**Product**
A compact robot vacuum cleaner with a floor dock that charges it and empties its dirt.

**Who needs it and why**
- People in small flats with hard floors and thin rugs, who want to touch the dirt only every few weeks.
- A large appliance group sells it under its own name. It reviews its suppliers every year by returns and repairs, so worn parts must be changeable at home with at most a screwdriver.

**Targets**
- 300,000 sets a year
- Robot body at most 270 mm across (soft bristles not counted), and able to pass under furniture 105 mm off the floor
- Robot and dock together within 270 × 460 mm of floor, 320 mm high and 4.5 kg
- Travel at 0.25 m/s or more, over rug edges and floor strips of 5 mm
- At least 6 kPa of suction, and 25 minutes at full suction on one charge
- At least 150 ml of dirt in the robot and 2 litres in the dock; the robot can also be emptied by hand
- Finds its way and its dock in the dark
- Notices a push of 5 N from ahead, stops at stairs, and stops when lifted

**Surroundings**
- Living rooms with dust, hair and grit
- 100 V two-pin socket without earth; at most 680 W
- Household appliance safety to IEC 60335-2-2; no finger reaches live parts or the dock's moving parts

**Maker**
- A moulder and assembler of small appliances
- No two-material moulding machines
- Assembly by hand, so every lead must be plugged in while it can be seen

The designer's answer:

**What the brief loads**

The robot may weigh about 2 kg, so 20 N rests on the floor. I reckon with 4 N on a front caster and at most 8 N on each driven wheel. The hardest drive case is a 5 mm strip. A 60 mm tyre meets it at 33.6 degrees, which takes 8 N × 30 mm × sin 33.6° = 0.13 N m at each wheel and a friction of 0.66.

In the dock, the worst load is a blocked bag. At 15 kPa, a chamber of 200 × 166 mm is pulled shut with about 500 N.

**Fitting it into a 245 mm circle**

The roller decides the layout. Between the wheels it would have only the 91 mm between their pods. Behind the axle, a 117 mm roller fits across the body, so it goes there, 54 mm behind the axle. The battery balances it in front, the fan takes the middle and the bin fills the rear.

An emptying port in the belly would need a ramp in the dock and a second opening near the floor. A port in the rear wall meets the dock as the robot backs in.

A camera would save the turret's 15 mm but fails in the dark. A lidar fits: the lid lies at 77 mm and the turret ends at 92 mm.

**Wheels that follow the floor**

A motor in line with each axle would need 31 mm for itself and about 18 mm for gears. From the tyre's inner face at 70 mm, that reaches to 21 mm from the centre, where the fan needs 27 mm. So the motor lies ahead of the tyre, and the gear case is also the swing arm. The arm drops the wheel by 21 mm.

Three stages of 12 to 33 teeth and one of 10 to 25 give 52 to 1. The motor's 4 W at 5,600 rpm is 6.8 mN m. With 0.9 per mesh, the wheel gets 0.23 N m, against 0.08 N m in normal running. A current limit caps the peak at 0.25 N m.

The last stage has module 0.8 and a face of 4.6 mm. At the peak its teeth carry 25 N, or about 23 MPa. Another 33-tooth wheel of module 0.5 and 2.6 mm face would see nearly 80 MPa, too much for moulded nylon. Two 4 × 9 × 4 mm ball bearings carry the axle; the outer one takes 10.6 N, because the wheel overhangs it.

A spring pulls each arm down with 3.9 N on a 32 mm lever, which gives 3 N at the tyre. That is well below the wheel's load, so the body normally rests on its stops.

**Picking up dirt**

The roller sits in a hinged deck that rides on two runners. It sinks 1.7 mm and rises 4.4 mm at the roller. A ramp and two skids lift it onto rugs. A rubber bellows joins the moving deck to the fixed bin. Its rear edge sinks by 2.4 mm when the deck hangs fully down, so the bellows is moulded 3 mm taller than its room; with 2.2 mm it would open by a hairline there.

The roller is geared 7.56 to 1. Its 10 W motor gives about 53 mN m after three meshes, against the 50 mN m that I allow for. The side brush has 37 to 1 and about 70 mN m, against 30.

The fan is a bought brushless unit of 35 W and 7 kPa. It draws clean air through the filter and blows into the body, and the air leaves by vents in the flanks. This saves an exhaust duct.

**A dock that stacks upward**

Bag and blower one behind the other would take 142 + 94 mm plus walls. With the 245 mm robot in front, that is at least 481 mm, over the limit. I put the bag above the blower. The hood then overhangs the parked robot, and the set takes 409 mm, or 412 mm with the brush's bristles.

The blower stands after the bag, so the bag keeps hair from its impeller. A soft mouth bends by 0.8 mm against the robot's rear. Two bronze leaves touch the charging contacts and yield by 2 mm, at an estimated 1.2 N each. The wheels push with 5.3 N at running torque.

Seven ribs, 11 mm deep, stiffen the chamber's ceiling. Each carries a 25 mm strip, about 60 N over 161 mm, which gives some 19 MPa. The tub's flat walls are still to be worked out.

**Materials and tools for 300,000 sets**

Shells and most cases are injection-moulded ABS, with walls of mostly 1.6 to 2 mm in the robot and 2.4 mm in the dock. Draft is 0.6 degrees on most walls. The dock's base, stand and bag tub are flame-retardant ABS, as they surround the mains parts. The two dark windows are polycarbonate.

Meshing gears alternate between acetal and nylon. Axles and headed pins are formed from steel wire; the gear pins are bought dowels. Without two-material moulding, tyres and roller vanes are pressed in rubber and fitted over hard cores. Gaskets are mostly cut from foam sheet.

**Power, leads and stopping**

Four lithium iron phosphate cells give 12.8 V × 2.4 Ah = 31 Wh. At the running loads above, with motors 60% efficient, the robot draws about 59 W: fan 35, roller 16, wheels 4, brush 1, and lidar and electronics about 3. That is 31 minutes.

One main board lies across the front, with sockets along its edges. Leads to the rear sill lie in a channel under the bin, and the wheel leads have slack for the arm's swing. Four cliff sensors and two lift switches stop the drives.

Having no earth, the dock uses a double-insulated blower and supply. Lifting the hood opens a switch in the relay's coil circuit, and slots of 2.8 mm cover the blower.

**Building and mending it**

Caster, sensors, roller deck, fan, wheel modules, side drive and duct go onto the chassis. The battery enters from below, and its lead comes up through the well's roof. The main board follows, and every lead is plugged in at its edges while the top is open. Lidar, top shell and bumper close the robot. The dock is wired while its stand is open; only the three sensors of the tub come last, on a loop of lead.

The user lifts off a magnetic lid, then the bin. The filter lies under a soft hatch, and the bin's floor unclips. The roller guard pulls off; the side brush has one screw and the battery cover four. To unplug the battery, though, the bumper and the top shell must come off.

**Check against the brief**

- **Size:** met. The body is 245 mm across (limit 270) and 92 mm high (105). The docked set is 412 mm deep (460), 253 mm wide with bristles (270) and 285 mm high (320).
- **Mass:** met by the budget of 4.03 kg against 4.5 kg; to be weighed.
- **Volume:** not shown. The shells and gears come from moulds, but cavities, cycle times and assembly time are to be worked out; tool life is to be tested.
- **Speed:** met, 0.30 m/s at 95 rpm against 0.25 m/s.
- **5 mm strips:** to be tested. Torque suffices, but the needed friction of 0.66 is unproven, the caster's fork stands just 5 mm above the floor and has no room to spare, and the side brush's soft arms, at 2.5 mm, must bend over the strip. When the wheels drop off a strip while the deck is still on it, the front of the runners can rise only 3.4 mm, so the deck props the body until it is clear. The fork needs more clearance and the deck a higher stop. Above an estimated 0.095 N m, traction also lifts the body off the arms' stops.
- **Suction:** the fan is rated at 7 kPa; the value at the floor is to be tested.
- **Running time:** 31 minutes by this sum; to be tested.
- **Dirt:** met in the dock, with a 2.5 litre bag against 2 litres, or some 15 full bins; to be tested in the robot. The bin has room for about 170 ml, but only some 100 ml lies below the throat's rim, so without a flap a fuller bin may drop dirt when the fan stops. A flap of 0.8 mm rubber therefore lies on the rim; the suction lifts it, and it falls shut when the fan stops. With its swing it takes some 4 ml, which leaves about 166 ml. Whether it still opens and shuts with 150 ml in the bin, and how much suction it costs, is to be tested.
- **Emptying by hand:** met, by the bin's floor.
- **Darkness:** met in principle by lidar and infrared beacons; docking is to be tested.
- **Push:** the two bumper springs need 2.3 N at full travel; the switches add to this, and the sum is to be tested.
- **Stairs and lifting:** sensors are fitted; to be tested.
- **Mains:** 100 V is met, 680 W isn't shown. The blower's 650 W leaves 30 W for the 20 W supply, whose losses must be measured.
- **Safety:** to be tested. The dock's side vents are 3 mm holes, with the motor's frame about 26 mm behind the wall.
- **Dust, hair and grit:** to be tested; no seals guard the wheel and roller bearings, and they may have to be added.
- **Repairs:** met for filter, bag, roller and side brush. The battery also needs only a screwdriver, but its plug lies under the top shell; whether users manage that is to be tested. If not, the plug must move behind the battery cover. Tyres and caster also need the top shell off, so they must be made removable from below.

Two more weak spots remain. The roller motor has almost no reserve on rugs; the torque there must be measured, and a stronger motor fitted if it tops 53 mN m. The wheel spring fades to 0.7 N at full drop, where the module's own weight must help; whether that closes the lift switch has to be worked out.

design.py (build123d, millimetres) builds the pieces and their assembly, and ends with product, the parts list, where each made piece names the folder of its shop programs. Its other words: bodies: what moves as one, the first standing still; joins: how the copies of a body hold; joints: a tree, each at 0 in the pose drawn; stops: copies that meet at the end of a range; couples: gears, screws, belts and cables; followers: pushed along until they touch; rolls: how it runs on the floor; springs: their two ends; cables: drawn only; order: each copy with the way it comes from, and how far; show: about six seconds of the product at work; along: threaded on before the wire is fixed; bends: pressed aside as the other moves; limbs: a latch, tab or flap that bends as part of its piece; yearly: how many are made in a year; spec: the ratings, loads, sizes and flows of such a product; drives: what moves each axis; tools: tool points with their payload. Part 1 of 4:

FILE: design.py
"""Compact lidar robot vacuum, backed onto its self-emptying dock. The robot stands on the origin and faces -y; its left side is +x."""
import functools
import math

from build123d import *


# ---- Mouldings and screws
WALL, THIN = 2.0, 1.6  # shells; inner housings
DRAFT = 0.6  # degrees
CORNER_R, ROOT_R = 1, 0.6  # inside corners between walls, and at the roots of ribs
VESTIGE = 0.5  # the room that is left for what stands of a gate
LAND = 2.8  # the undrafted length of a press fit
SMALL_PILOT, SMALL_CLEAR, SMALL_BOSS = 1.7, 2.5, 5.4  # 2.2 mm thread-forming screws
LARGE_PILOT, LARGE_CLEAR, LARGE_BOSS = 2.3, 3.2, 6.6  # 2.9 mm thread-forming screws

# ---- Robot skin
BODY_R, HEIGHT = 122.5, 92
SKIRT_Z, SEAM_Z, CREASE_Z, RIM_Z, LID_Z = 20, 29.5, 74, 76.5, 77
CREASE_R, RIM_R, LID_R = 119.5, 107.5, 101
BUMPER_END, SHELL_START, BIN_SEAM = 7, 11, 45  # y of the gap behind the bumper; degrees of the rear seams
BELLY_Z, BELLY_R = 11, 82
LEDGE_Z, LEDGE_IN, LEDGE_OUT = 22.3, 107, 117  # flat edge of the chassis
FLOOR_Z, SEAT_Z = BELLY_Z + WALL, LEDGE_Z + WALL
DECK_Z = 72  # underside of the deck below the lid
DECK_TOP = DECK_Z + WALL
TURRET, TURRET_R, TURRET_HOLE = (0, -6), 34, 74
SLOT_Z = (78, 86)  # the lidar looks out between these heights
POST_W, POST_R, POST_BLEND, POST_ANGLES = 3.4, 30.6, 1.5, (45, 135, 225, 315)  # the cap's posts: width, inner radius and the rounding of the windows between them
LIDAR_TOP, LIDAR_HEAD_R, POST_Z = DECK_TOP + 1, 28.5, DECK_TOP + 1.6
GRAIN_Y, PANEL_X, SLIT_X, SLIT_END = -37, -31.5, -46, -68
BUTTONS = [(-38.5, -46), (-38.5, -61.5)]
MARK, MARK_D = (0, 64), 16.5
WINDOW_W, WINDOW_H, WINDOW_Z, WINDOW_Y, BEVEL_W, BEVEL_H = 38, 30, 51.5, -117.5, 49, 39
WINDOW_DEPTH, WINDOW_FEET = 12, [(-13.5, -15.5), (13.5, -15.5)]  # two feet under the window run in notches of the bumper
VENT_D, VENT_PITCH = 2.4, 4.6
VENTS = [(19 + VENT_PITCH * (column + row % 2 / 2), 33 + 4 * row) for row in range(7) for column in range(7)]  # y, z
SCOOP_W = 56

# ---- Bumper
BUMP = 3  # travel
BUMPER_PEG, BUMPER_EAR_R = 6.8, 118.5  # the rim's pegs float in round notches of the chassis; ears hold the outermost
BUMPER_BOSS_TOP = 33
BUMPER_BOSS_R = 116.3
BUMPER_ANGLES = (-168, -138, -108, -72, -42, -12)
BUMPER_SPRING_X, BUMPER_SPRING_Z, BUMPER_SPRING_Y = 90, 55, (-72, -52)
BUMP_SWITCH, BUMP_SWITCH_Z, PUSHER_X, PUSHER_Y = (92, -57.5), SEAT_Z + 4, 87.8, -66.5

# ---- Gear units: the output turns about z at the origin, the motor stands below z = 0 further along x
MODULE, SHIFT, BACKLASH = 0.5, 0.3, 0.08
PINION_TEETH, WHEEL_TEETH, IDLER_TEETH, BRUSH_TEETH = 12, 33, 27, 40
FIRST_GEAR, GEAR_STEP, GEAR_FACE = 2.4, 3.2, 2.6  # each stage lies one step higher than the one before
LAST_MODULE, LAST_PINION, LAST_WHEEL, LAST_Z = 0.8, 10, 25, (11.7, 16.3)  # the wheel's last stage is coarser and wider
CASE_R, LUG_V, PIN_START = 13.6, 15.4, 0.6
PITCH = MODULE * (PINION_TEETH + WHEEL_TEETH) / 2
BRUSH_PITCH = MODULE * (PINION_TEETH + BRUSH_TEETH) / 2
ZIGZAG = 2.45  # the wheel unit's pins stand to either side of its middle, which leaves room for the last stage
LAST_U, ZIGZAG_U = math.sqrt((LAST_MODULE * (LAST_PINION + LAST_WHEEL) / 2) ** 2 - ZIGZAG**2), math.sqrt(PITCH**2 - 4 * ZIGZAG**2)
IDLER_U = MODULE * (IDLER_TEETH + WHEEL_TEETH) / 2
ROLLER_GEAR_U = IDLER_U + MODULE * (IDLER_TEETH + PINION_TEETH) / 2
# motor: its place along x; gears: (x, y, stage) of each pin; top: the case's rim; pin: length; holes: the motor's screws; lugs: the cover's
WHEEL_UNIT = dict(motor=LAST_U + 2 * ZIGZAG_U + math.sqrt(PITCH**2 - ZIGZAG**2), gears=[(LAST_U + (2 - k) * ZIGZAG_U, ZIGZAG * (-1) ** k, k) for k in range(3)],
                  top=16.6, pin=16, boss=6.5, holes=(8.5, 3), lugs=[(25, LUG_V), (25, -LUG_V), (-LUG_V, 0)])
ROLLER_UNIT = dict(motor=ROLLER_GEAR_U + PITCH, gears=[(ROLLER_GEAR_U, 0, 0), (IDLER_U, 0, 1)], top=9.6, pin=10, boss=10, holes=(8, 2.5), lugs=[(19, LUG_V), (19, -LUG_V)])
BRUSH_UNIT = dict(motor=3 * BRUSH_PITCH, gears=[(2 * BRUSH_PITCH, 0, 0), (BRUSH_PITCH, 0, 1)], top=12.8, pin=13, boss=6.5, holes=(8.5, 2), lugs=[(35, -LUG_V), (-LUG_V, 0)])
WHEEL_BEARINGS, ROLLER_BEARINGS = (-8, 4.2), (-4.4, 0.6)  # z of the two ball bearings 684, 4 x 9 x 4
AXLE_D, COLLAR_D, NOSE_D = 4, 5, 3.6  # an axle's knurled nose passes through its bearings
JOURNAL_D = AXLE_D + 0.004  # k5
WHEEL_AXLE, ROLLER_AXLE = (-16.5, 16.4), (-9.7, 9)  # ends along z
DOG_Z = ROLLER_BEARINGS[0] - VESTIGE - 0.1  # the face of the roller's dog, which carries its gate

# ---- Wheels
AXLE_Y, TYRE_D, TYRE_W, RIM_D = 4, 60, 16, 52
CASE_X, TYRE_GAP, ARM_SLOPE, DROP = 68, 2, 30, 32  # the arm rises ARM_SLOPE degrees to the motor and drops by DROP degrees
ARM_PIVOT, ARM_HORN = (37.5, -17), (40, 15.5)  # on the gear case
HORN_FLOAT = 0.5  # the horn's slot in the arm is this much longer than wide
POD_X, POD_FRONT, POD_OUT, POD_TOP = 45.5, -51.5, 108, 69.5
POD = [(POD_X, POD_FRONT), (103.5, POD_FRONT), (POD_OUT, -44), (POD_OUT, -10), (90, -10), (90, 37.5), (66.5, 37.5), (66.5, 24.5), (POD_X, 24.5)]
POD_SCREWS, POD_EAR = [(42.4, -45), (57, 28), (94, -6.2)], 3.6
WHEEL_SPRING_X, WHEEL_SPRING_Y, WHEEL_SPRING_Z = 36.2, 26.5, 46  # the bracket that it hooks on
PIVOT_PIN, HORN_PIN, CASTER_PIN = (4, -41.8, 25.3), (3, 0, 36), (2, -8, 8.8)  # diameter, tip and top of the head
CASTER, CASTER_TRAIL, CASTER_D, CASTER_ROOF, CASTER_TOP = (0, -86), 4, 20, 27, 37
CASTER_STEM = (21, 40)
CASTER_BOWL = (7.4, 5), (14.3, 13.4)  # radius and height at each end of the slope that lifts it over a sill
CASTER_SLOT, CASTER_CHEEK = 5.65, 7.8

# ---- Side brush
BRUSH, BRUSH_R, BRUSH_ANGLE, BRUSH_OFFSET = (-70, -65.5), 60, -87, 12  # each arm runs past the axis by the offset
BRUSH_ARM = 25
BRUSH_UNIT_Z, BRUSH_UNIT_ANGLE = 39.4, -38
BRUSH_EARS = [(8, -17.6), (18, 17.6)]
BRUSH_HUB_Z = 8  # where the hub seats on its shaft

# ---- Roller and its floating deck
ROLLER_Y, ROLLER_R, ROLLER_PRESS = 58, 17.5, 1  # the floor bends vanes and bristles by ROLLER_PRESS
ROLLER_Z = ROLLER_R - ROLLER_PRESS
TROUGH_X, TROUGH_R, TROUGH_Z = 65, 21, 6
DECK_PIVOT, DECK_ARM_X, DECK_DROP, DECK_LIFT = (8, 16), 38, 2, 5  # the roller sinks 1.7 mm and rises 4.4
RAMP_Y, RAMP_SLOPE, NOSE_Y, SKID_X, SKID_Y = 34.6, 26, 27.5, 42.5, 19  # the guard's ramp starts at RAMP_Y; two skids carry it on into the belly
SQUEEGEE_Y, SQUEEGEE_W, SQUEEGEE_T = ROLLER_Y + 16.7, 2 * TROUGH_X - 8, 0.8
THROAT, THROAT_TOP = (-20, 20, 63, 75), 38
CATCH_X, CATCH_W, CATCH_Z = 24, 10, DECK_PIVOT[1] + 0.6
FINGER_W, FINGER_TAPER = 8.4, 3  # the guard's catches at their roots, and the degrees by which they narrow
ROLLER_ENDS = (-58, 59)

# ---- Bin, fan and the rest of the inside
BIN_FLOOR, BIN_STEP, BIN_TOP = 26, 46, 70
BIN_SILL = BIN_FLOOR + THIN + 1  # the walls end here, on the gasket of the door
DOOR_CATCH, DOOR_TAB_X = (88, 38), 70.9  # y and z of the catch at each end of the bin; the inside of the door's tabs
BAY_Y, BAY_X = 80.6, 86  # the wall that shuts the bin's bay off from the motors and leads
WIRE_R, WIRE_W, WIRE_Z = 109.6, 2.8, SEAT_Z + 0.8  # the channel for the leads under the bin
BIN_MAGNET, BIN_SENSOR, REED = (-61, 41), (-69, 36), (14, 3, 3)  # x and z; the size of a reed switch
BIN_FRONT, BIN_WAIST, BIN_BACK, BIN_R, BIN_X, WING_X = 42, 82, 114.5, 117, 71, (-66, 26)
OUTLET, OUTLET_GASKET = (-57, 18, 50, 58.5), 4.2  # x and z of the clean air's way out of the bin; its gasket's free thickness
FILTER, FILTER_Z, FILTER_FRAME = (-61.5, 21.5, 46, 56), (BIN_STEP + THIN, BIN_TOP - 2.1), 3.1
HATCH = (-62, 22, 45.4, 75)  # over the filter and the inlet
THROAT_LIP, BELLOWS_FOLD = BIN_STEP + 3, 4.8  # the bellows is drawn free; the bin presses it down, so that it follows the deck both ways
PORT, PORT_COLLAR = (-19, 19, 35, 44.5), (-23, 23, 33, 49)  # x and z of the emptying port
FLAP, FLAP_HINGE, FLAP_T, FACE_PORT = (-20.5, 20.5, 33.6, 48.4), 45, 1, (-21.5, 21.5, 33.2, 46.5)  # the flap swings out through the face
FLAP_Y = BIN_BACK - 0.4  # its seat
THROAT_FLAP, THROAT_FLAP_Z = (THROAT[0] - 1, THROAT[1] + 1, THROAT[2] - 0.1, THROAT[3] + 1), (BIN_STEP + 10, BIN_STEP + 10.8)  # it lies on the throat's rim
THROAT_FLAP_HINGE = THROAT_FLAP[2] + 0.8
FAN, FAN_R, FAN_Z, FAN_INLET = (0, 5), 27, (16, 42), 24
FAN_OUTLET = (-34, 0, -FAN_R + 0.5, -FAN_R + 15.5)
DUCT, DUCT_Z = (-23, 23, -11, 39.2), (44, 60)
DUCT_WING = (OUTLET[0] - 4, 28.4)  # the far corner of the duct's mouth, which is as wide as the filter
DUCT_POSTS = [(-30.8, 5), (30.8, 5)]
BATTERY, BATTERY_Y = (74, 43, 43), -46  # four cells 21700
BATTERY_ROOF = 56.6
COVER_SCREWS = [(x, BATTERY_Y + dy) for dy in (16, -16) for x in (-42.4, 42.4)]
BOARD_Z, BOARD_T = 62, 1.6
BOARD_HALF = [(44, -98), (72, -77), (72, -53), (44, -53, 1), (44, -41), (31, -41), (31, -53, 1)]
BOARD_SCREWS = [(-35.5, -53.7), (35.5, -53.7)]
PLUGS = dict(  # the mouth of each socket at the main board's edge: x, y and the way it faces
    battery=(22, -53, 90), roller=(9, -53, 90), fan=(-2.7, -53, 90), contacts=(-14.4, -53, 90), receiver=(-24, -53, 90), lidar=(37.5, -41, 90), front=(-32, -98, -90), carpet=(32, -98, -90),
    left_wheel=(72, -63.5, 0), left_switches=(66.4, -81.2, -53.1), left_cliffs=(58, -87.5, -53.1), speaker=(50, -93.5, -53.1),
    right_wheel=(-72, -63.5, 180), right_switches=(-66.4, -81.2, -126.9), right_cliffs=(-58, -87.5, -126.9), brush=(-50, -93.5, -126.9))
FRONT_WELLS, REAR_WELLS = [(-22, -76.5), (22, -76.5)], [(-99, 30), (99, 30)]
LIDAR_POSTS, LIDAR_Z = [(-29, -34), (29, -34), (-29, 24), (29, 24)], 63
CAP_SCREWS, CAP_Z = [(-41, -6), (41, -6), (0, 35)], 66
MAGNETS = [(-78, 50), (84, 20), (55, -65), (-65, -22)]
PANEL_PEGS, KEY_WEB = [(-55, -45), (-66, -62)], 1
CLIFFS, CLIFF_Z = [(-19, -100, 0), (19, -100, 0), (-99, 11, 90), (99, 11, 90)], 22.5
SPEAKER, CARPET_SENSOR = (59, -70), (42, -88)
RECEIVERS = [(5.4, 119.2), (-5.4, 119.2)]  # a wall between them tells left from right
CONTACT_ANGLES, CONTACT_W, CONTACT_T = (73, 107), 16, 0.4
CONTACT_R, CONTACT_GRIP = (120.2, 122), 0.12  # the flats of the sill; each leg of a contact is bent that much closer

# ---- Dock, about its own middle
DOCK_Y = 197
DOCK_W, DOCK_D, DOCK_H, HOOD_R = 212, 178, 285, 36
DOCK_WALL = 2.4
HOOD_Z, TRAY_Z, OVAL_Z, OVAL_BACK = 115, 269, 281, -12
TRAY_RIM, TRAY_DEPTH = 7, 4
PAD_PEGS = [(-66, -50), (66, -50)]
TAG = (40, 58.5, -24, -16)
STAND_X, STAND_FRONT, STAND_BACK, STAND_R, STAND_Z, BAND_Z = DOCK_W / 2, -70, 86, 35, 2, 55  # its plan is taken under the hood
DOCK_VENT_D = 3
DOCK_VENTS = [(-25 + 6.4 * (column + row % 2 / 2), 25 + 4.7 * row) for row in range(11) for column in range(11)]  # y, z
RECESS_X, RECESS_Y, CLEAT_X, CLEAT_Z, CORD_Z = 66, 72, 36, 68, 24  # cord store at the back
BUSH_HOLE, BUSH_FLATS, BUSH_HEAD, BUSH_TAIL, CORD_D = 11.1, 10, 6, 9, 6  # strain relief bushing 11.1 x 10
BASE_Z = 4  # underside of the base
BASE_TOP = BASE_Z + WALL
COLUMNS = [(-84, -48), (84, -48), (-86, 66), (86, 66)]
FEET = [(-66, -56), (66, -56), (-68, 60), (68, 60)]
TUNNEL = [(-26, -62), (26, -62), (26, -44), (-58, 37), (-93, 37), (-93, 6), (-26, -52)]
TUNNEL_ROOF, INLET_ROOF, INLET_BACK = 28, 52, -44
TUNNEL_SCREWS = [(-31.5, -58), (31.5, -52), (-16, 4.5), (-76, 42.5), (-70, -21)]
MOUTH = (-26, 26, 31, 50)  # x and z
MOUTH_LIP, MOUTH_FLARE, MOUTH_PRESS = (1.15, 4), 0.84, 0.8  # width and length of its lip, its slope outward, and how far the robot bends it
RISER, RISER_W, RISER_TOP, SPOUT_Z, SPOUT_D = (-75, 20), 32, 200, 178, 22
BLOWER, BLOWER_R, BLOWER_Z, BLOWER_MOTOR_R = (46, 18), 47, (10, 113), 31
BLOWER_LUGS = (12, 76, 9)  # width, span and height of the brush holders, which take its torque
GRILLE_R, GRILLE_SLOT, GRILLE_PITCH, FILTER_POST = 22.5, 2.8, 4.4, 10  # over the blower: too narrow for a finger or a test pin
BAG_RIBS = 10  # they hold the bag off the floor and the blower's filter
TUB, TUB_TOP, LINER_Z, LINER_RIBS = (-100, 100, -83, 83), 258.2, 260.6, 11
TUB_FLOOR, FLANGE_X = HOOD_Z + DOCK_WALL, 81
COLLAR_X, COLLAR_W = -57, 70  # the bag's card collar
SPOUT_X = COLLAR_X - 3
BAG_SENSOR, PRESSURE_SWITCH, HOOD_SENSOR = (COLLAR_X + 1, -4), (-78, -28), (-95, -14)  # under the tub
HOOD_MAGNET_Z, MAGNET_NOTCH = 3.5, (3.4, 8)  # the hood's magnet lies just above its rim, and dips into a notch of the tub's flange beside the reed switch
TARGET, TARGET_Y, TARGET_Z = [(-44, -20), (-5, 5), (20, 44)], -63, 74  # white bars behind the band, by which the lidar finds the dock's middle
BEACON_X = 4  # a left and a right beacon, behind one baffle
SUPPLY, SUPPLY_Z = (-32.5, 30.5), 36  # supply and board stand on the base, and are wired before the tub goes on
SUPPLY_SCREWS = [(SUPPLY[0] + x, SUPPLY[1] + y) for x in (-22.25, 22.25) for y in (-34.95, 34.95)]
DOCK_BOARD, DOCK_BOARD_SIZE, DOCK_BOARD_Z = (-23, -30.5), (80, 44), 60
DOCK_BOARD_SCREWS = [(DOCK_BOARD[0] + x, DOCK_BOARD[1] + y) for x in (-36, 36) for y in (-18, 18)]
DOCK_PLUGS = dict(mains=(25, 11), supply_in=(25, 0), blower=(25.5, -10.1), supply_out=(-16.5, -18), contacts=(-25.5, -17.5), sensors=(-7.5, 17.5))  # upright sockets on the dock's board
LEAF_W, LEAF_T, LEAF_BEND, LEAF_PRESS, LEAF_FREE = 8, 0.4, 1.5, 0.35, 6  # a free leaf leans LEAF_FREE degrees further out, so the docked robot presses it back by 2 mm in all
LEAF_FOOT, LEAF_SCREW, LEAF_HIGH, LEAF_TIP = 9, 32, 16.5, 3  # height of its foot; screw behind its crown; height of the crown; tip length
LEAF_TURNS, LEAF_STOP, LEAF_SLOT_Z = (72, 50), 1.9, 14  # its two bends; the guards that stop the robot lie this far behind the crown


# ======== Sketches and features that the pieces share
def polar(r, degrees):
    return r * math.cos(math.radians(degrees)), r * math.sin(math.radians(degrees))


def lean(height):
    """What the draft takes off a side over that height."""
    return height * math.tan(math.radians(DRAFT))


def skin_r(z):
    """The radius of the robot's flank."""
    return BODY_R - (BODY_R - CREASE_R) * (z - SEAM_Z) / (CREASE_Z - SEAM_Z)


def both(*spots):
    """The spots and their mirror images on the other side."""
    return [(side * x, y) for side in (1, -1) for x, y in spots]


def rect(x0, x1, y0, y1, r=0, grow=0):
    with BuildSketch() as s:
        with Locations(((x0 + x1) / 2, (y0 + y1) / 2)):
            size = abs(x1 - x0) + 2 * grow, abs(y1 - y0) + 2 * grow
            RectangleRounded(*size, r + grow) if r and r + grow > 0 else Rectangle(*size)
    return s.sketch


def tiles(w, h, spots, r=0):
    """Rectangles at (x, y) or (x, y, angle)."""
    with BuildSketch() as s:
        with Locations(*[Location((*spot[:2], 0), (0, 0, sum(spot[2:]))) for spot in spots]):
            RectangleRounded(w, h, r) if r else Rectangle(w, h)
    return s.sketch


def discs(d, spots=((0, 0),)):
    with BuildSketch() as s:
        with Locations(*spots):
            Circle(d / 2)
    return s.sketch


def bar(a, b, width):
    """A round-ended bar from a to b."""
    with BuildSketch() as s:
        SlotCenterPoint(((a[0] + b[0]) / 2, (a[1] + b[1]) / 2), b, width)
    return s.sketch


def outline(points, r=0, grow=0):
    """A polygon; a point (x, y, radius) has a rounding of its own."""
    anticlockwise = sum(a[0] * b[1] - a[1] * b[0] for a, b in zip(points, points[1:] + points[:1])) > 0
    with BuildSketch() as s:
        Polygon(*[p[:2] for p in points[::1 if anticlockwise else -1]], align=None)
        for p in points:
            if p[2:]:
                fillet(s.vertices().sort_by_distance((*p[:2], 0))[0], p[2])
        if grow:
            offset(amount=grow, kind=Kind.INTERSECTION)
        if r:
            fillet(s.vertices(), r)
    return s.sketch


def softened(sketch, r):
    """The sketch with all its corners rounded."""
    with BuildSketch() as s:
        add(sketch)
        fillet(s.vertices(), r)
    return s.sketch


def wedge(a0, a1, gap=0):
    """The sector between two angles that lie evenly about +y, with gap added to each side."""
    start = -gap / math.cos(math.radians(a0))
    return outline([(x, y + start) for x, y in ((0, 0), polar(300, a0), polar(300, a1))])


def prism(sketch, z0, z1, draft=DRAFT, on=Plane.XY, r=0):
    """The sketch, extruded from z0 to z1 along the plane's normal; it narrows by the draft toward z1, where r rounds its edge."""
    with BuildPart() as form:
        extrude(sketch, amount=abs(z1 - z0), dir=(0, 0, 1), taper=draft)
        if r:
            fillet(form.edges().group_by(Axis.Z)[-1], r)
    return on.offset(z0).location * (form.part if z1 > z0 else form.part.mirror(Plane.XY))


def rise(sketch, z0, z1, draft=DRAFT, on=Plane.XY, r=0):
    add(prism(sketch, z0, z1, draft, on, r))


def pocket(sketch, z0, z1, draft=DRAFT, on=Plane.XY, r=0):
    add(prism(sketch, z0, z1, draft, on, r), mode=Mode.SUBTRACT)


def roots(p, z, way):
    """The sharp edges in which walls and ribs stand on the level z (way 1) or hang from it (way -1)."""
    level = {e for f in p.faces().filter_by(Plane.XY) if abs(f.center().Z - z) < 1e-3 for e in f.edges()}
    return [e for f in p.faces() if way * (f.center().Z - z) > 0.1 for e in f.edges() if e in level and abs(f.normal_at(e @ 0.5).Z) < 0.85]


def holes(d, spots, z0, z1, on=Plane.XY):
    pocket(discs(d, spots), z0, z1, 0, on)


def seat(d, spots, mouth, end, slope=2 * DRAFT):
    """Holes that grip on a short land at their end; the rest is tapered, and leads the part in."""
    land = end - math.copysign(LAND, end - mouth)
    holes(d, spots, mouth, end)
    pocket(discs(d + 2 * abs(land - mouth) * math.tan(math.radians(slope)) + 0.08, spots), mouth, land, slope)


def turned(profile):
    """The profile of (radius, z) points, revolved about z."""
    with BuildPart() as form:
        revolve(Plane.XZ * outline(profile), Axis.Z)
    return form.part


def drafted(section, plan, z0, z1):
    """A rib with that side view; its faces lean in from the plan at z0 toward z1."""
    return prism(section, -150, 150, 0, SIDE) & prism(plan, z0, z1)


def draped(w, h, r, z, depth, grow=0):
    """A rounded rectangle in x and z, laid on the face y = depth(x, z)."""
    corners = [(sx * (w / 2 - r) + dx, z + sz * (h / 2 - r) + dz) for k, (sx, sz) in enumerate(((1, 1), (-1, 1), (-1, -1), (1, -1))) for a in (0, 45, 90) for dx, dz in [polar(r + grow, 90 * k + a)]]
    at = lambda x, z: (x, depth(x, z), z)
    edges = []
    for k in range(0, 12, 3):
        a, b = corners[k + 2], corners[(k + 3) % 12]
        edges += [Edge.make_spline([at(*c) for c in corners[k:k + 3]]), Edge.make_spline([at(*a), at((a[0] + b[0]) / 2, (a[1] + b[1]) / 2), at(*b)])]
    return Wire(edges)


SIDE, FRONT = Plane.YZ, Plane.XZ  # sketches in (y, z), extruded along +x; sketches in (x, z), extruded along -y
ORIGIN = [(0, 0)]

# The four gear units in the robot
WHEEL_PLACES = [Plane((side * CASE_X, AXLE_Y, TYRE_D / 2), (0, *polar(1, 180 - ARM_SLOPE)), (-side, 0, 0)).location for side in (1, -1)]
ROLLER_PLACE = Plane((TROUGH_X, ROLLER_Y, ROLLER_Z), (0, 0, 1), (1, 0, 0)).location
BRUSH_PLACE = Plane((*BRUSH, BRUSH_UNIT_Z), (*polar(1, BRUSH_UNIT_ANGLE), 0), (0, 0, -1)).location


def spot(place, *point):
    """Where a point of a placed piece lies."""
    return tuple(round(v, 3) for v in (place * Pos(*point)).position)


def swung(point, centre, degrees):
    """A point of a plane, turned about the centre."""
    dx, dy = point[0] - centre[0], point[1] - centre[1]
    x, y = polar(math.hypot(dx, dy), math.degrees(math.atan2(dy, dx)) + degrees)
    return centre[0] + x, centre[1] + y


PIVOT, HORN = (spot(WHEEL_PLACES[0], *p)[1:] for p in (ARM_PIVOT, ARM_HORN))  # y, z
HORN_DOWN = swung(HORN, PIVOT, -DROP)
DROP_SWITCH = (HORN_DOWN[0] - 4, HORN_DOWN[1] - 7.6)  # y, z between its holes
SWITCH_HOLES, SWITCH_T = (-3.25, 3.25), 5.8  # subminiature microswitch 13 x 6
DROP_CLAMP = (DROP_SWITCH[0] + 8.8, DROP_SWITCH[1] + 0.5)  # a screw beside the switch holds it on its pegs with a washer
BUMP_SCREWS, BUMP_PEGS = (both((BUMP_SWITCH[0] + dx, BUMP_SWITCH[1])) for dx in SWITCH_HOLES)
BUMPER_BOSSES = [polar(BUMPER_BOSS_R, a) for a in BUMPER_ANGLES]
BRUSH_POSTS = [spot(BRUSH_PLACE, *ear)[:2] for ear in BRUSH_EARS]
ROLLER_LUGS = [spot(ROLLER_PLACE, *lug)[1:] for lug in ROLLER_UNIT["lugs"]]
WINDOW_BACK = WINDOW_Y + WINDOW_DEPTH
LEAF_PLACES = [Rot(0, 0, a) * Pos(CONTACT_R[1] + CONTACT_T - LEAF_PRESS, 0, LEAF_FOOT) for a in CONTACT_ANGLES]
LEAF_SCREWS = [(x, y - DOCK_Y) for x, y, z in (spot(place, LEAF_SCREW, 0) for place in LEAF_PLACES)]


# ======== Robot: chassis and skin
def flank(inner_r, bottom):
    """Section of the wall and rounded rim, from bottom up and in to inner_r."""
    foot = [(BODY_R - WALL, SKIRT_Z), (BODY_R - 1.1, SKIRT_Z), (BODY_R - 0.2, SKIRT_Z + 2)] if bottom < SEAM_Z else [(BODY_R - WALL, SEAM_Z)]
    return foot + [(BODY_R, SEAM_Z), (CREASE_R, CREASE_Z, 2), (inner_r + 1.5, RIM_Z, 3)]


def rear_rim(bottom):
    """The same section behind the bumper, where a gutter lies between the rim and the lid."""
    points = flank(RIM_R, bottom) + [(RIM_R - 1, RIM_Z - 0.6), (RIM_R - 2, DECK_TOP), (LID_R + 0.5, DECK_TOP), (LID_R + 0.5, DECK_Z), (skin_r(DECK_Z) - WALL, DECK_Z, CORNER_R)]
    return turned(points + [(BODY_R - WALL - 0.1, SEAM_Z)] * (bottom < SEAM_Z))


def mid_wall():
    """The room inside the middle of the bumper's wall."""
    return turned([(0, 0), (BODY_R - 1.1, 0), (BODY_R - 1.1, SEAM_Z), (CREASE_R - 1, CREASE_Z - 1), (RIM_R, RIM_Z - 1.2), (0, RIM_Z - 1.2)])


def battery_bay(grow=0):
    return rect(-BATTERY[0] / 2, BATTERY[0] / 2, BATTERY_Y - BATTERY[1] / 2, BATTERY_Y + BATTERY[1] / 2, 0.3, 0.7 + grow)


def pod_plan(side, grow=0):
    return outline([(side * x, y) for x, y in POD], 1, grow)


def wheel_opening(side):
    inner, outer = POD_X + THIN, CASE_X + TYRE_W + 2 * TYRE_GAP
    return outline([(side * x, y, 0.5) for x, y in ((inner + 0.4, -43), (CASE_X + 1.5, -43), (CASE_X + 1.5, -37), (outer, -37), (outer, 35.5), (CASE_X + 0.5, 35.5), (CASE_X + 0.5, 22.5), (inner + 0.4, 22.5))])


def deck_opening():
    """Close round the deck, so that little of the exhaust leaves at the floor."""
    front, back = ROLLER_Y - TROUGH_R - 0.6, ROLLER_Y + TROUGH_R + 1.2
    catches = [rect(x - CATCH_W / 2 - 0.8, x + CATCH_W / 2 + 0.8, front - 2.4, back + 2.4) for x in (-CATCH_X, CATCH_X)]
    skids = [rect(x - 1.7, x + 1.7, SKID_Y - 1, ROLLER_Y) for x in (-SKID_X, SKID_X)]
    ends = [rect(-TROUGH_X - 9.5, 0, ROLLER_Y - 6.5, ROLLER_Y + 6.5), rect(0, TROUGH_X + 13.5, ROLLER_Y - 16, ROLLER_Y + 15.5)]
    return rect(-TROUGH_X - 0.8, TROUGH_X + 0.8, front, back) + catches + skids + ends


def receiver_notches():
    """The dock receivers look out through the rear sill."""
    return tiles(7.1, 8, [(x, y + 1.7) for x, y in RECEIVERS])


def cover_ears(width):
    return bar(*COVER_SCREWS[:2], width) + bar(*COVER_SCREWS[2:], width)


def pod_seat():
    """The wall that the left pod stands on, blended into the floor on both sides."""
    far, top = BODY_R + 10, SEAT_Z + 15
    ground = turned([(0, BELLY_Z), (far, BELLY_Z), (far, FLOOR_Z + (far - BELLY_R + 0.5) * (LEDGE_Z - BELLY_Z) / (LEDGE_IN - BELLY_R)), (BELLY_R - 0.5, FLOOR_Z), (0, FLOOR_Z)])
    feet = lambda form: [e for e in form.faces().filter_by(lambda f: f.bounding_box().max.Z > top - 0.1).edges() if e.bounding_box().max.Z < top - 1]
    with BuildPart() as room:
        add(prism(pod_plan(1, lean(top - SEAT_Z) - THIN), top, BELLY_Z) - ground)
        fillet(feet(room), THIN / 2)
    with BuildPart() as p:
        add(ground)
        rise(pod_plan(1, 0.2), BELLY_Z, top)
        fillet(feet(p), ROOT_R)
        add(room.part, mode=Mode.SUBTRACT)
        add(prism(pod_plan(1, 1.5), BELLY_Z, SEAT_Z, 0), mode=Mode.INTERSECT)
    return p.part


def make_chassis():
    wells = FRONT_WELLS + REAR_WELLS
    ears = rect(-130, 130, BUMPER_BOSSES[0][1] - 10, BUMPER_BOSSES[0][1]) & discs(2 * BUMPER_EAR_R)
    with BuildPart() as p:
        add(turned([(0, BELLY_Z), (BELLY_R, BELLY_Z), (LEDGE_IN, LEDGE_Z), (BODY_R - 2.4, LEDGE_Z), (BODY_R - 2.4, SEAT_Z), (LEDGE_IN - 0.5, SEAT_Z), (BELLY_R - 0.5, FLOOR_Z), (0, FLOOR_Z)]))
        pocket(rect(-130, 130, -130, SHELL_START) - discs(2 * LEDGE_OUT) - ears, SKIRT_Z, SEAM_Z, 0)
        holes(BUMPER_PEG + BUMP + 0.2, [(x, y + BUMP / 2) for x, y in BUMPER_BOSSES], SKIRT_Z, SEAM_Z)  # the bumper's stops
        # rear sill
        sill = turned([(BODY_R - 3, LEDGE_Z), (BODY_R - WALL, SKIRT_Z), (BODY_R - 1.1, SKIRT_Z), (BODY_R - 0.2, SKIRT_Z + 2), (BODY_R, SEAM_Z - 0.5), (BODY_R - 2.4, SEAM_Z - 0.5), (BODY_R - 2.6, SEAT_Z), (BODY_R - 3, SEAT_Z)])
        add(sill & prism(wedge(BIN_SEAM, 180 - BIN_SEAM, -0.3), 0, SEAM_Z, 0))
        # battery well, caster dome and the seats of the wheel pods
        rise(battery_bay(THIN), BELLY_Z, BATTERY_ROOF + THIN)
        fillet(roots(p, FLOOR_Z, 1), CORNER_R)
        rise(discs(34, [CASTER]), BELLY_Z, CASTER_ROOF + WALL)
        rise(discs(8.4, [CASTER]), CASTER_ROOF, CASTER_TOP)
        left_seat = pod_seat()
        add([left_seat, mirrored(left_seat, Plane.YZ)])
        # posts and bosses
        rise(discs(LARGE_BOSS + 0.4, both(*POD_SCREWS)) + tiles(6, 4, both(*[(x, y - 2.6) for x, y in POD_SCREWS[1:]])), BELLY_Z, SEAT_Z)
        rise(discs(SMALL_BOSS + 0.4, BRUSH_POSTS), BELLY_Z, BRUSH_UNIT_Z - WALL)
        rise(discs(SMALL_BOSS + 0.4, DUCT_POSTS), BELLY_Z, DUCT_Z[0])
        rise(discs(7.4, LIDAR_POSTS[2:]), BELLY_Z, LIDAR_Z)
        rise(discs(SMALL_BOSS, LIDAR_POSTS[:2]), BATTERY_ROOF, LIDAR_Z)
        rise(discs(SMALL_BOSS, BOARD_SCREWS), BATTERY_ROOF, BOARD_Z)
        rise(discs(11.4, FRONT_WELLS), BELLY_Z, BOARD_Z)
        rise(tiles(3.6, 5, [(x, y + 6) for x, y in FRONT_WELLS]), BELLY_Z, BATTERY_ROOF)  # webs from the wells to the battery's wall
        rise(discs(11.4, REAR_WELLS), BELLY_Z, BOARD_Z + BOARD_T)
        rise(discs(10, COVER_SCREWS), BELLY_Z, 16)
        rise(discs(LARGE_BOSS + 0.4, COVER_SCREWS), BELLY_Z, 22)
        # seats of the sensors, switches and speaker
        rise(tiles(13.4, 9, CLIFFS, 1), BELLY_Z, CLIFF_Z + LAND)
        rise(discs(17.4, [CARPET_SENSOR]), BELLY_Z, SEAT_Z - 2 + LAND)
        rise(discs(23.4, [SPEAKER]), BELLY_Z, SEAT_Z + 2)
        rise(discs(4.6, BUMP_SCREWS) + discs(3.6, BUMP_PEGS), SKIRT_Z, BUMP_SWITCH_Z)
        rise(discs(2, BUMP_PEGS), BUMP_SWITCH_Z, BUMP_SWITCH_Z + LAND, 0)
        rise(rect(-12, 12, WINDOW_BACK - 3.3, WINDOW_BACK + 1.7), SKIRT_Z, WINDOW_Z - WINDOW_H / 2 - 0.2)
        # fan seat, the deck's bearings, the ribs that carry the bin and the walls of its bay
        rise(tiles(3, 6, [(FAN[0] + x, FAN[1] + y, a) for a in (45, 135, -45, -135) for x, y in [polar(FAN_R + 1.7, a)]]), BELLY_Z, FAN_Z[0] + 3.5)
        rise(rect(DUCT_POSTS[0][0] - 0.9, DUCT_POSTS[0][0] + 0.9, FAN[1] + FAN_OUTLET[3] + 0.1, FAN[1] - 2), BELLY_Z, FAN_Z[0] + 11)  # this web and the battery's wall key the fan's outlet
        rise(tiles(4, 7.6, both((DECK_ARM_X + 3.8, DECK_PIVOT[0]))), BELLY_Z, DECK_PIVOT[1] + 2.1)
        rise(tiles(THIN, 15, both((22, 95.5))) + tiles(THIN, 8, both((50, 88.5))), BELLY_Z, BIN_FLOOR)
        channel = (discs(2 * WIRE_R + WIRE_W + 2.4) - discs(2 * WIRE_R - WIRE_W - 2.4)) - (discs(2 * WIRE_R + WIRE_W) - discs(2 * WIRE_R - WIRE_W))
        rise((channel & wedge(51, 129)) - wedge(78, 102) - discs(12, [polar(WIRE_R + 5, 90 + way * 22) for way in (1, -1)]), SEAT_Z, BIN_FLOOR, 0)
        wire_x = math.sqrt(WIRE_R**2 - BAY_Y**2)
        for x0, x1 in ((TROUGH_X + 1.6, wire_x - 3), (wire_x + 3, BAY_X)):
            rise(tiles(x1 - x0, WALL, both(((x0 + x1) / 2, BAY_Y))), SKIRT_Z, BIN_STEP - 0.5)
        rise(tiles(WALL, 6, both((DOOR_TAB_X + 2.8, 87.4))), SKIRT_Z, BIN_FLOOR + 8)
        rise(tiles(8, THIN, both((14, BIN_BACK + 0.75))), LEDGE_Z, BIN_FLOOR + 4)
        rise(rect(-10.8, 10.8, 117.4, 120.6), LEDGE_Z, SEAM_Z - 0.5)
        add(turned([(0, 0), (BODY_R - 3, 0), (BODY_R - 3, LEDGE_Z), (LEDGE_IN, LEDGE_Z), (BELLY_R, BELLY_Z), (0, BELLY_Z)]), mode=Mode.SUBTRACT)
        # two ribs lead a high sill down onto the caster's bowl
        foot, (bowl_r, bowl_z) = CASTER[1] - 21.4, CASTER_BOWL[1]
        add(drafted(outline([(foot, LEDGE_Z + 1), (foot, SKIRT_Z), (CASTER[1] - bowl_r - 1.2, bowl_z - 0.4), (CASTER[1] - bowl_r + 1, bowl_z - 0.4), (CASTER[1] - bowl_r + 1, LEDGE_Z + 1)]), tiles(WALL, 7.8, both((4, foot + 4))), LEDGE_Z + 1, BELLY_Z))
        # hollows that open downward
        pocket(battery_bay(), BELLY_Z, BATTERY_ROOF, r=ROOT_R)
        notch = tiles(6, 2 * VESTIGE, [(0, battery_bay(1).bounding_box().min.Y)])  # clears the cover's gate
        pocket(battery_bay(1) + cover_ears(7.4) + notch, BELLY_Z, BELLY_Z + THIN, 0)
        holes(7.4, COVER_SCREWS, BELLY_Z, 14.4)
        pocket(discs(30.4, [CASTER]), BELLY_Z, CASTER_ROOF, r=CORNER_R)
        pocket(discs(8, FRONT_WELLS), BELLY_Z, BOARD_Z - WALL)
        pocket(discs(8, REAR_WELLS), BELLY_Z, BOARD_Z + BOARD_T - WALL)
        pocket(discs(4.6, LIDAR_POSTS[2:]), BELLY_Z, BATTERY_ROOF)
        pocket(discs(3, BRUSH_POSTS + DUCT_POSTS), BELLY_Z, BRUSH_UNIT_Z - 12)
        pocket(discs(12, [CARPET_SENSOR]), BELLY_Z, SEAT_Z - 2, 0)
        pocket(tiles(9, 4.6, CLIFFS), BELLY_Z, CLIFF_Z, 0)
        # openings
        pocket(wheel_opening(1) + wheel_opening(-1) + deck_opening(), SEAT_Z, BELLY_Z)
        pocket(outline([(10, -52.5), (31, -52.5), (31, -38.5), (25, -38.5), (25, -25.8), (10, -25.8)], 2), BOARD_Z, BATTERY_ROOF - 1)  # the battery's lead comes up to the board
        holes(10, [BRUSH], BELLY_Z, SEAT_Z)
        holes(4.15, [CASTER], BELLY_Z, CASTER_TOP)
        holes(LARGE_CLEAR, wells, BELLY_Z, DECK_Z)
        pocket(discs(SMALL_PILOT, LIDAR_POSTS + BOARD_SCREWS), LIDAR_Z, BATTERY_ROOF - 1)
        pocket(discs(SMALL_PILOT, COVER_SCREWS), 14, 20.6)
        for spots, z, depth in ((both(*POD_SCREWS), SEAT_Z, 6.5), (BRUSH_POSTS, BRUSH_UNIT_Z - WALL, 8.5), (DUCT_POSTS, DUCT_Z[0], 8.5)):
            pocket(discs(SMALL_PILOT, spots), z, z - depth)
        pocket(discs(1.6, BUMP_SCREWS), BUMP_SWITCH_Z, BUMP_SWITCH_Z - 4.8)
        # pockets that open upward
        pocket(tiles(10.4, 6, CLIFFS), CLIFF_Z, SEAM_Z, 0)
        holes(14.2, [CARPET_SENSOR], SEAT_Z - 2, SEAM_Z)
        holes(20.1, [SPEAKER], SEAT_Z, SEAM_Z)
        add(prism(discs(17.6, [SPEAKER]), SEAT_Z, BELLY_Z) & turned([(0, FLOOR_Z), (BELLY_R - 0.5, FLOOR_Z), (LEDGE_IN - 0.5, SEAT_Z), (0, SEAT_Z)]), mode=Mode.SUBTRACT)
        holes(2.6, [SPEAKER] + [(SPEAKER[0] + x, SPEAKER[1] + y) for a in range(0, 360, 60) for x, y in [polar(5.4, a)]], BELLY_Z, SEAT_Z)
        pocket(rect(-10.3, 10.3, WINDOW_BACK - THIN - 0.15, WINDOW_BACK + 0.15), WINDOW_Z - WINDOW_H / 2, SEAM_Z - 0.5)
        pocket(bar(DECK_PIVOT, (DECK_PIVOT[0], SEAT_Z), 4.2), -DECK_ARM_X - 6, -DECK_ARM_X, 0, SIDE)
        pocket(bar(DECK_PIVOT, (DECK_PIVOT[0], SEAT_Z), 4.2), DECK_ARM_X, DECK_ARM_X + 6, 0, SIDE)
        pocket(receiver_notches(), SEAT_Z, SEAM_Z, 0)
        for r, z in ((CONTACT_R[1] + 1, SKIRT_Z + 1.4), (CONTACT_R[0] - 1, SEAT_Z)):  # flats for the contacts
            pocket(tiles(2, CONTACT_W + 0.6, [(*polar(r, a), a) for a in CONTACT_ANGLES]), z, SEAM_Z, 0)
    return p.part


def make_battery_cover():
    with BuildPart() as p:
        rise(battery_bay(0.8) + cover_ears(7), BELLY_Z + THIN, BELLY_Z)
        rise(discs(7, COVER_SCREWS), BELLY_Z + THIN, 14.4)
        holes(4.6, COVER_SCREWS, BELLY_Z, 13)
        holes(SMALL_CLEAR, COVER_SCREWS, BELLY_Z, 14.4)
    return p.part


def bin_plan(grow=0):
    corner = math.sqrt(BIN_R**2 - BIN_X**2)
    plan = outline([(WING_X[0], BIN_FRONT), (WING_X[1], BIN_FRONT), (WING_X[1], BIN_WAIST), (BIN_X, BIN_WAIST), (BIN_X, corner + 40), (-BIN_X, corner + 40), (-BIN_X, BIN_WAIST), (WING_X[0], BIN_WAIST)], 0, grow)
    return plan & discs(2 * (BIN_R + grow)) & rect(-100, 100, 0, BIN_BACK + grow)


def deck_stop_z():
    """How high the roller's gear case rises."""
    return swung((ROLLER_Y, ROLLER_Z + ROLLER_UNIT["motor"]), DECK_PIVOT, DECK_LIFT)[1] + CASE_R


def shell_rear():
    """Behind the bumper the top shell forms the flank."""
    return prism(rect(-140, 140, SHELL_START - 0.4, 140), HEIGHT, 0)

def make_top_shell():
    behind = shell_rear()
    with BuildPart() as p:
        add(turned([(0, DECK_Z), (LID_R - 0.5, DECK_Z), (LID_R, DECK_Z - WALL), (110, DECK_Z - WALL), (110, DECK_Z), (LID_R + 2, DECK_Z), (LID_R + 1.5, DECK_TOP), (0, DECK_TOP)]) - behind)
        add((rear_rim(SKIRT_Z) + prism(discs(2 * LID_R + 1), DECK_Z, DECK_TOP, 0)) & behind)
        rise(discs(LARGE_BOSS, FRONT_WELLS + REAR_WELLS), DECK_Z, BOARD_Z + BOARD_T)
        rise(discs(SMALL_BOSS, CAP_SCREWS), DECK_Z, CAP_Z + WALL)
        rise(tiles(THIN, 50, both((POD_X + THIN, TURRET[1] - 6))), DECK_Z, POD_TOP + 0.1)  # a push on the turret goes into the wheel pods
        rise(discs(9, MAGNETS), DECK_Z, DECK_Z - 1)
        rise(tiles(20, THIN, [(0, WINDOW_BACK + 0.95), (0, WINDOW_BACK - 2.55)]), DECK_Z - 0.5, WINDOW_Z + WINDOW_H / 2 + 0.2)  # they hold the front window
        rise(rect(TROUGH_X, TROUGH_X + WALL, ROLLER_Y - 8, ROLLER_Y + 3), DECK_Z, deck_stop_z())
        pocket(bin_plan(0.6) + (wedge(BIN_SEAM, 180 - BIN_SEAM) - discs(2 * LID_R)), SKIRT_Z, HEIGHT, 0)
        for side, x in ((-1, WING_X[0] - 1.8), (1, WING_X[1] + 1.8)):  # walls of the bin's bay
            rise(rect(x - 1, x + 1, BIN_FRONT + 2, BAY_Y) + rect(x - side, side * (BAY_X - 4.5), BAY_Y - 1.2, BAY_Y + 0.7), DECK_Z, BIN_STEP)
        holes(72.4, [TURRET], DECK_Z, DECK_TOP)
        holes(5, BUTTONS, DECK_Z, DECK_TOP)
        holes(3.1, PANEL_PEGS, DECK_Z, DECK_TOP)
        holes(6.1, MAGNETS, DECK_TOP - 1.5, DECK_TOP)
        pocket(discs(LARGE_PILOT + 0.1, FRONT_WELLS + REAR_WELLS), BOARD_Z, DECK_Z + 0.6)
        pocket(discs(SMALL_PILOT, CAP_SCREWS), CAP_Z, DECK_TOP - 0.9)
        for side in (1, -1):
            holes(VENT_D, VENTS, side * 106, side * 125, SIDE)
    return p.part


def lid_blank():
    return turned([(0, LID_Z - THIN), (LID_R - THIN, LID_Z - THIN), (LID_R - THIN + 0.1, DECK_TOP), (LID_R, DECK_TOP), (LID_R - 0.05, LID_Z, 0.8), (0, LID_Z)])


def make_lid():
    with BuildPart() as p:
        add(lid_blank())
        rise(discs(TURRET_HOLE + 2.8, [TURRET]) + discs(8.6, MAGNETS), LID_Z - THIN, DECK_TOP)
        pocket(rect(-110, PANEL_X, -110, GRAIN_Y), DECK_TOP, LID_Z, 0)
        holes(TURRET_HOLE, [TURRET], DECK_TOP, LID_Z)
        holes(6.1, MAGNETS, DECK_TOP, DECK_TOP + 1.5)
        pocket(rect(-110, 110, GRAIN_Y, 110), LID_Z - 0.2, LID_Z, 0)  # the grained field lies a little lower
        holes(MARK_D, [MARK], LID_Z - 0.5, LID_Z)
    return p.part


def make_button_panel():
    with BuildPart() as p:
        add(lid_blank() & prism(rect(-110, PANEL_X - 0.3, -110, GRAIN_Y - 0.3), 0, HEIGHT, 0))
        rise(tiles(6, 1, PANEL_PEGS), LID_Z - THIN, DECK_TOP)
        rise(discs(3, PANEL_PEGS), LID_Z - THIN, DECK_Z, 0)
        pocket(discs(1, PANEL_PEGS), DECK_Z, LID_Z - THIN)
        rise(discs(3, BUTTONS), LID_Z - THIN, BOARD_Z + BOARD_T + 5.25)  # stems onto the board's switches
        pocket(rect(SLIT_X - 0.5, SLIT_X + 0.5, SLIT_END, GRAIN_Y), DECK_TOP, LID_Z, 0)  # frees the buttons' tongue
        pocket(rect(SLIT_X - 12, PANEL_X, -110, SLIT_END + 3) & discs(2 * (LID_R - THIN - 0.2)), DECK_TOP, LID_Z - KEY_WEB, 0)  # it floats on this web, so that each key sinks by itself
    return p.part


def make_turret_cap():
    ears = [(x - TURRET[0], y - TURRET[1]) for x, y in CAP_SCREWS]
    with BuildPart() as p:
        add(turned([(0, HEIGHT - THIN), (TURRET_R - THIN - 0.1, HEIGHT - THIN, THIN / 2), (TURRET_R - THIN, SLOT_Z[1]), (TURRET_R, SLOT_Z[1]), (TURRET_R - 0.1, HEIGHT, 1.2), (0, HEIGHT)]))
        add(turned([(TURRET_R + 0.4, CAP_Z), (TURRET_R + 2.1, CAP_Z), (TURRET_R + 1.9, SLOT_Z[0], 0.6), (TURRET_R + 0.25, SLOT_Z[0])]))
        posts = turned([(POST_R + 0.2, POST_Z), (TURRET_R + 1, POST_Z), (TURRET_R + 1, SLOT_Z[0] - 1), (TURRET_R + 0.25, SLOT_Z[0]), (TURRET_R, SLOT_Z[1]), (TURRET_R - 1, SLOT_Z[1]), (TURRET_R - 1, HEIGHT - 1), (POST_R, HEIGHT - 1)])
        half = POST_W / 2 + POST_BLEND
        waist = outline(both((half, LIDAR_TOP))[::-1] + both((half + lean(HEIGHT - LIDAR_TOP), HEIGHT))) - [rect(way * POST_W / 2, way * 10, *SLOT_Z, POST_BLEND) for way in (1, -1)]
        for a in POST_ANGLES:
            add(posts & Rot(0, 0, a) * prism(waist, POST_R - 2, TURRET_R + 2, 0, SIDE))
        rise(tiles(1.5, 5, [(*polar(TURRET_R + 1.2, a), a) for a in POST_ANGLES]), CAP_Z, LIDAR_Z + WALL, 0)  # under each post it stands on an ear of the lidar
        for x, y in ears:
            rise(bar((0, 0), (0.95 * x, 0.95 * y), 10) - discs(2 * TURRET_R + 2), CAP_Z, CAP_Z + WALL, 0)
        holes(SMALL_CLEAR, ears, CAP_Z, CAP_Z + WALL)
    return p.part


def funnel(grow=0, back=0):
    """The bevelled opening of the bumper, from outside through its curved face to the throat round the window."""
    loop = lambda w, h, r, depth: draped(w, h, r, WINDOW_Z, depth, grow)
    throat = WINDOW_W + 1.2, WINDOW_H + 1.2, 5.1
    loops = [loop(BEVEL_W, BEVEL_H, 7, lambda x, z: -150), loop(BEVEL_W, BEVEL_H, 7, lambda x, z: back - 0.2 - math.sqrt(skin_r(z) ** 2 - x * x)), loop(*throat, lambda x, z: WINDOW_Y + 1.2 + back)]
    return Solid.make_loft(loops + [loop(*throat, lambda x, z: WINDOW_Y + 5)] * (not grow), ruled=True)


def window_notches():
    return prism(tiles(3.6, 3.6, [(x, WINDOW_Z + z) for x, z in WINDOW_FEET], 0.6), -WINDOW_Y - 5, 150, 0, FRONT)


def behind_bumper():
    return prism(rect(-160, 160, BUMPER_END - 0.6, 160), HEIGHT + 20, 0)


def make_bumper():
    pads = [(x, BUMPER_SPRING_Z) for x in (BUMPER_SPRING_X, -BUMPER_SPRING_X)]
    with BuildPart() as p:
        add(turned(flank(RIM_R, SKIRT_Z) + [(RIM_R, RIM_Z - 0.5), (RIM_R, RIM_Z - WALL), (CREASE_R - WALL + 0.1, CREASE_Z - 1.7, CORNER_R), (BODY_R - WALL - 0.1, SEAM_Z)]))
        add(behind_bumper(), mode=Mode.SUBTRACT)
        pocket(rect(-130, 0, 0, SEAM_Z, 0) + rect(-9, BUMPER_END - 3, 0, SEAM_Z, 2), -130, 130, 0, SIDE)  # room for the lower rim
        # inside: the collar of the window, spring seats, screw bosses with their skids, switch pushers
        room = mid_wall()
        add(funnel(1.6, 1.8) & room)
        add(prism(discs(6, pads), 85, -BUMPER_SPRING_Y[0], on=FRONT) & room)
        rise(discs(3.6, pads), -BUMPER_SPRING_Y[0], -BUMPER_SPRING_Y[0] - 4, 3, FRONT)
        turns = [(x, y, a) for (x, y), a in zip(BUMPER_BOSSES, BUMPER_ANGLES)]
        rise(discs(SMALL_BOSS, BUMPER_BOSSES), BUMPER_BOSS_TOP, SEAT_Z + 0.1)
        rise(tiles(1.4, 15, [(*polar(BUMPER_BOSS_R - 1, a), a) for a in BUMPER_ANGLES]), BUMPER_BOSS_TOP, SEAT_Z + 0.1)
        rise(tiles(4.6, 3, [(*polar(BUMPER_BOSS_R + 2.6, a), a) for x, y, a in turns]), BUMPER_BOSS_TOP, SEAM_Z)
        rise(tiles(THIN, 10, both((PUSHER_X, PUSHER_Y - 5))), BUMPER_BOSS_TOP, SEAT_Z + 2)
        pocket(discs(SMALL_PILOT, BUMPER_BOSSES), SEAT_Z, BUMPER_BOSS_TOP)
        add(funnel(), mode=Mode.SUBTRACT)
        add(window_notches(), mode=Mode.SUBTRACT)
    return p.part


def make_bumper_rim():
    top = SEAM_Z - 0.2
    with BuildPart() as p:
        add(turned([(111, SKIRT_Z), (BODY_R - 1.1, SKIRT_Z), (BODY_R - 0.2, SKIRT_Z + 2), (BODY_R, top - 0.6), (BODY_R - 0.5, top), (BODY_R - WALL + 0.1, top), (BODY_R - WALL - 0.1, SKIRT_Z + WALL, 0.8), (111, SKIRT_Z + WALL)]))
        add(prism(rect(-140, BUMPER_END - 3.3, 0, top + 0.1, 1.8), -130, 130, 0, SIDE), mode=Mode.INTERSECT)
        rise(discs(BUMPER_PEG, BUMPER_BOSSES), SKIRT_Z + WALL, SEAT_Z + 0.1, 0)
        holes(4.6, BUMPER_BOSSES, SKIRT_Z, SKIRT_Z + WALL)
        holes(SMALL_CLEAR, BUMPER_BOSSES, SKIRT_Z, SEAM_Z)
    return p.part


def window_plan(grow=0):
    return rect(-WINDOW_W / 2, WINDOW_W / 2, -WINDOW_H / 2, WINDOW_H / 2, 4.5, grow)


def make_sensor_window():
    """A dark cup, open at z = 0, with a tab above and below."""
    with BuildPart() as p:
        rise(window_plan(), 0, WINDOW_DEPTH)
        fillet(p.edges().group_by(Axis.Z)[-1], 0.8)
        rise(rect(-10, 10, SEAM_Z - 0.5 - WINDOW_Z, DECK_Z - WALL - WINDOW_Z), 0, THIN, 0)
        rise(tiles(2.4, 2.6, WINDOW_FEET), 0, WINDOW_DEPTH - 1)
        pocket(window_plan(-WALL), 0, WINDOW_DEPTH - WALL, r=CORNER_R)
        pocket(window_plan(-WALL), WINDOW_DEPTH, WINDOW_DEPTH - 0.4, 0)  # the pane lies inside a raised frame
    return p.part


# ======== Robot: bin and air path
def bin_body(grow=0, r=0):
    """The bin's outside; with a negative grow, its room, whose upright corners r rounds."""
    return prism(softened(bin_plan(grow), r) if r else bin_plan(grow), BIN_TOP, BIN_FLOOR - grow) - prism(rect(-100, 100, 0, BIN_WAIST + 0.8 - grow), BIN_FLOOR - 1, BIN_STEP - grow, r=THIN / 2 - grow)


def make_bin():
    x0, x1, y0, y1 = THROAT
    inside_face = turned([(0, SEAM_Z), (BODY_R - WALL, SEAM_Z), (skin_r(DECK_Z) - WALL, DECK_Z), (0, DECK_Z)])
    with BuildPart() as p:
        add(bin_body())
        add(prism(rect(*PORT_COLLAR, 2, THIN), -BIN_BACK + 1, -BODY_R, on=FRONT) & inside_face)
        add(prism(tiles(3, 26, both((52, 52))), -100, -BODY_R, on=FRONT) & inside_face)  # weld pads for the face
        pocket(rect(*PORT_COLLAR, 2), -BODY_R, -FLAP_Y, on=FRONT)
        add(bin_body(-THIN, CORNER_R) & prism(rect(-100, 100, BIN_WAIST - 1, 130), 0, BIN_TOP, 0), mode=Mode.SUBTRACT)
        pocket(rect(*WING_X, BIN_FRONT, BIN_WAIST + 10, THIN + 1.2, -THIN), BIN_TOP, BIN_STEP + THIN, r=THIN / 2)
        pocket(rect(-100, 100, 0, 130), BIN_FLOOR - 1, BIN_SILL, 0)  # the whole floor of the dirt chamber is a door
        y, z = DOOR_CATCH
        for side in (1, -1):  # its catches, ramped both ways
            rise(outline([(side * (DOOR_TAB_X + out), high) for out, high in ((-0.9, z + 0.4), (-0.4, z + 0.4), (0.6, z - 0.2), (0.6, z - 0.8), (-0.4, z - 3), (-0.9, z - 3))]), -y - 1.6, -y + 1.6, 0, FRONT)
        rise(rect(x0, x1, y0, y1, 2, THIN), BIN_STEP + 1, BIN_STEP + 10)  # keeps the dirt from falling back
        fillet([e for e in roots(p, BIN_STEP + THIN, 1) if abs(e.center().X) < x1 + 2 and y0 - 2 < e.center().Y < y1 + 2], THIN / 2)
        rise(rect(x0 + 2, x1 - 2, y0 - THIN + 0.2, y0 - 0.1), BIN_STEP + 9, BIN_STEP + 17)  # throws it to the rear, away from the filter
        rise(tiles(7, 1.6, [(x, FILTER[3] + 0.8) for x in FILTER[:2]]), BIN_STEP + 1, BIN_TOP - 3)  # they hold the filter against its gasket
        rise(tiles(3.4, 1.6, [(x + way * 1.8, FILTER[3] - 4) for x, way in zip(FILTER, (-1, 1))]), BIN_STEP + 1, BIN_TOP - 3)  # and these guide its ends
        pocket(rect(x0, x1, y0, y1, 2), BIN_STEP, BIN_STEP + 10)
        pocket(rect(*PORT, 2), -BIN_BACK + 4, -BIN_BACK, 0, FRONT)
        pocket(rect(*OUTLET, 2), -BIN_FRONT - 3, -BIN_FRONT + 1, 0, FRONT)
    return p.part


def sump_plan(grow=0):
    """The outside of the dirt chamber, at its sill."""
    return bin_plan(grow - lean(BIN_TOP - BIN_SILL)) & rect(-100, 100, BIN_WAIST + 0.8 - grow, 130)


def door_windows():
    y, z = DOOR_CATCH
    return rect(y - 1.9, y + 1.9, z - 3.4, z + 0.15)


def make_bin_door():
    """A tray that clips on under the bin. Suction and the chassis' ribs press it shut.."""
    y, z = DOOR_CATCH
    top = BIN_FLOOR + THIN
    with BuildPart() as p:
        rise(sump_plan(0.3) + tiles(2 * DOOR_TAB_X + 3.2, 7, [(0, y)]), BIN_FLOOR, top, 0)
        rise(sump_plan(-THIN - 0.25), top, PORT[2] - 1)
        inset = THIN + 1.55 + lean(BIN_TOP - BIN_SILL)
        arc, sides = (prism(plan, PORT[2] - 1, top, r=THIN / 2) for plan in (discs(2 * (BIN_R - inset)), rect(-BIN_X, BIN_X, BIN_WAIST + 0.4, BIN_BACK, 0, -inset)))
        add(arc & sides, mode=Mode.SUBTRACT)
        rise(tiles(THIN, 7, both((DOOR_TAB_X + THIN / 2, y))), top, z + 5)
        pocket(door_windows(), -BIN_X - 5, BIN_X + 5, 0, SIDE)
    return p.part


def make_door_gasket():
    return flat(sump_plan(0.15) - sump_plan(-THIN - 0.25), 1.5)


def make_bin_top():
    with BuildPart() as p:
        rise(bin_plan(-0.2), BIN_TOP, BIN_TOP + THIN, 0)
        rise(softened(bin_plan(-THIN - 0.15), CORNER_R) - softened(bin_plan(-THIN - 1.25), CORNER_R), BIN_TOP, BIN_TOP - 2, 0)
        rise(rect(-15, 15, 84, 86), BIN_TOP + THIN, LID_Z - THIN - 0.1)  # a grip, by which the lid holds the bin down
        pocket(rect(*HATCH, 1), BIN_TOP, BIN_TOP + THIN, 0)
    return p.part


def make_bin_hatch():
    """A soft plug with a tab to peel it out by.."""
    z = BIN_TOP + THIN
    ribs = tiles(THIN, 60, [((HATCH[0] + HATCH[1]) / 2 + dx, HATCH[2] + 20) for dx in (-21, 0, 21)])
    with BuildPart() as p:
        rise(rect(*HATCH, 1, 2), z, z + WALL, 0)
        rise(rect(-50, -30, HATCH[3], HATCH[3] + 10, 2), z + 0.8, z + WALL, 0)
        rise(rect(*HATCH, 1, 0.5), z, FILTER_Z[1] + 0.3, 8)
        pocket(rect(*HATCH, 2, -1.4) - ribs, FILTER_Z[1] + 0.3, z)
    return p.part


def filter_face(grow=0):
    return rect(*FILTER[:2], FILTER_Z[0] + 0.1, FILTER_Z[1] - 0.1, 0, grow)


def make_filter_gasket():
    return flat(filter_face() - filter_face(0.1 - FILTER_FRAME), 3.2)


def face_port():
    return rect(*FACE_PORT, 2)
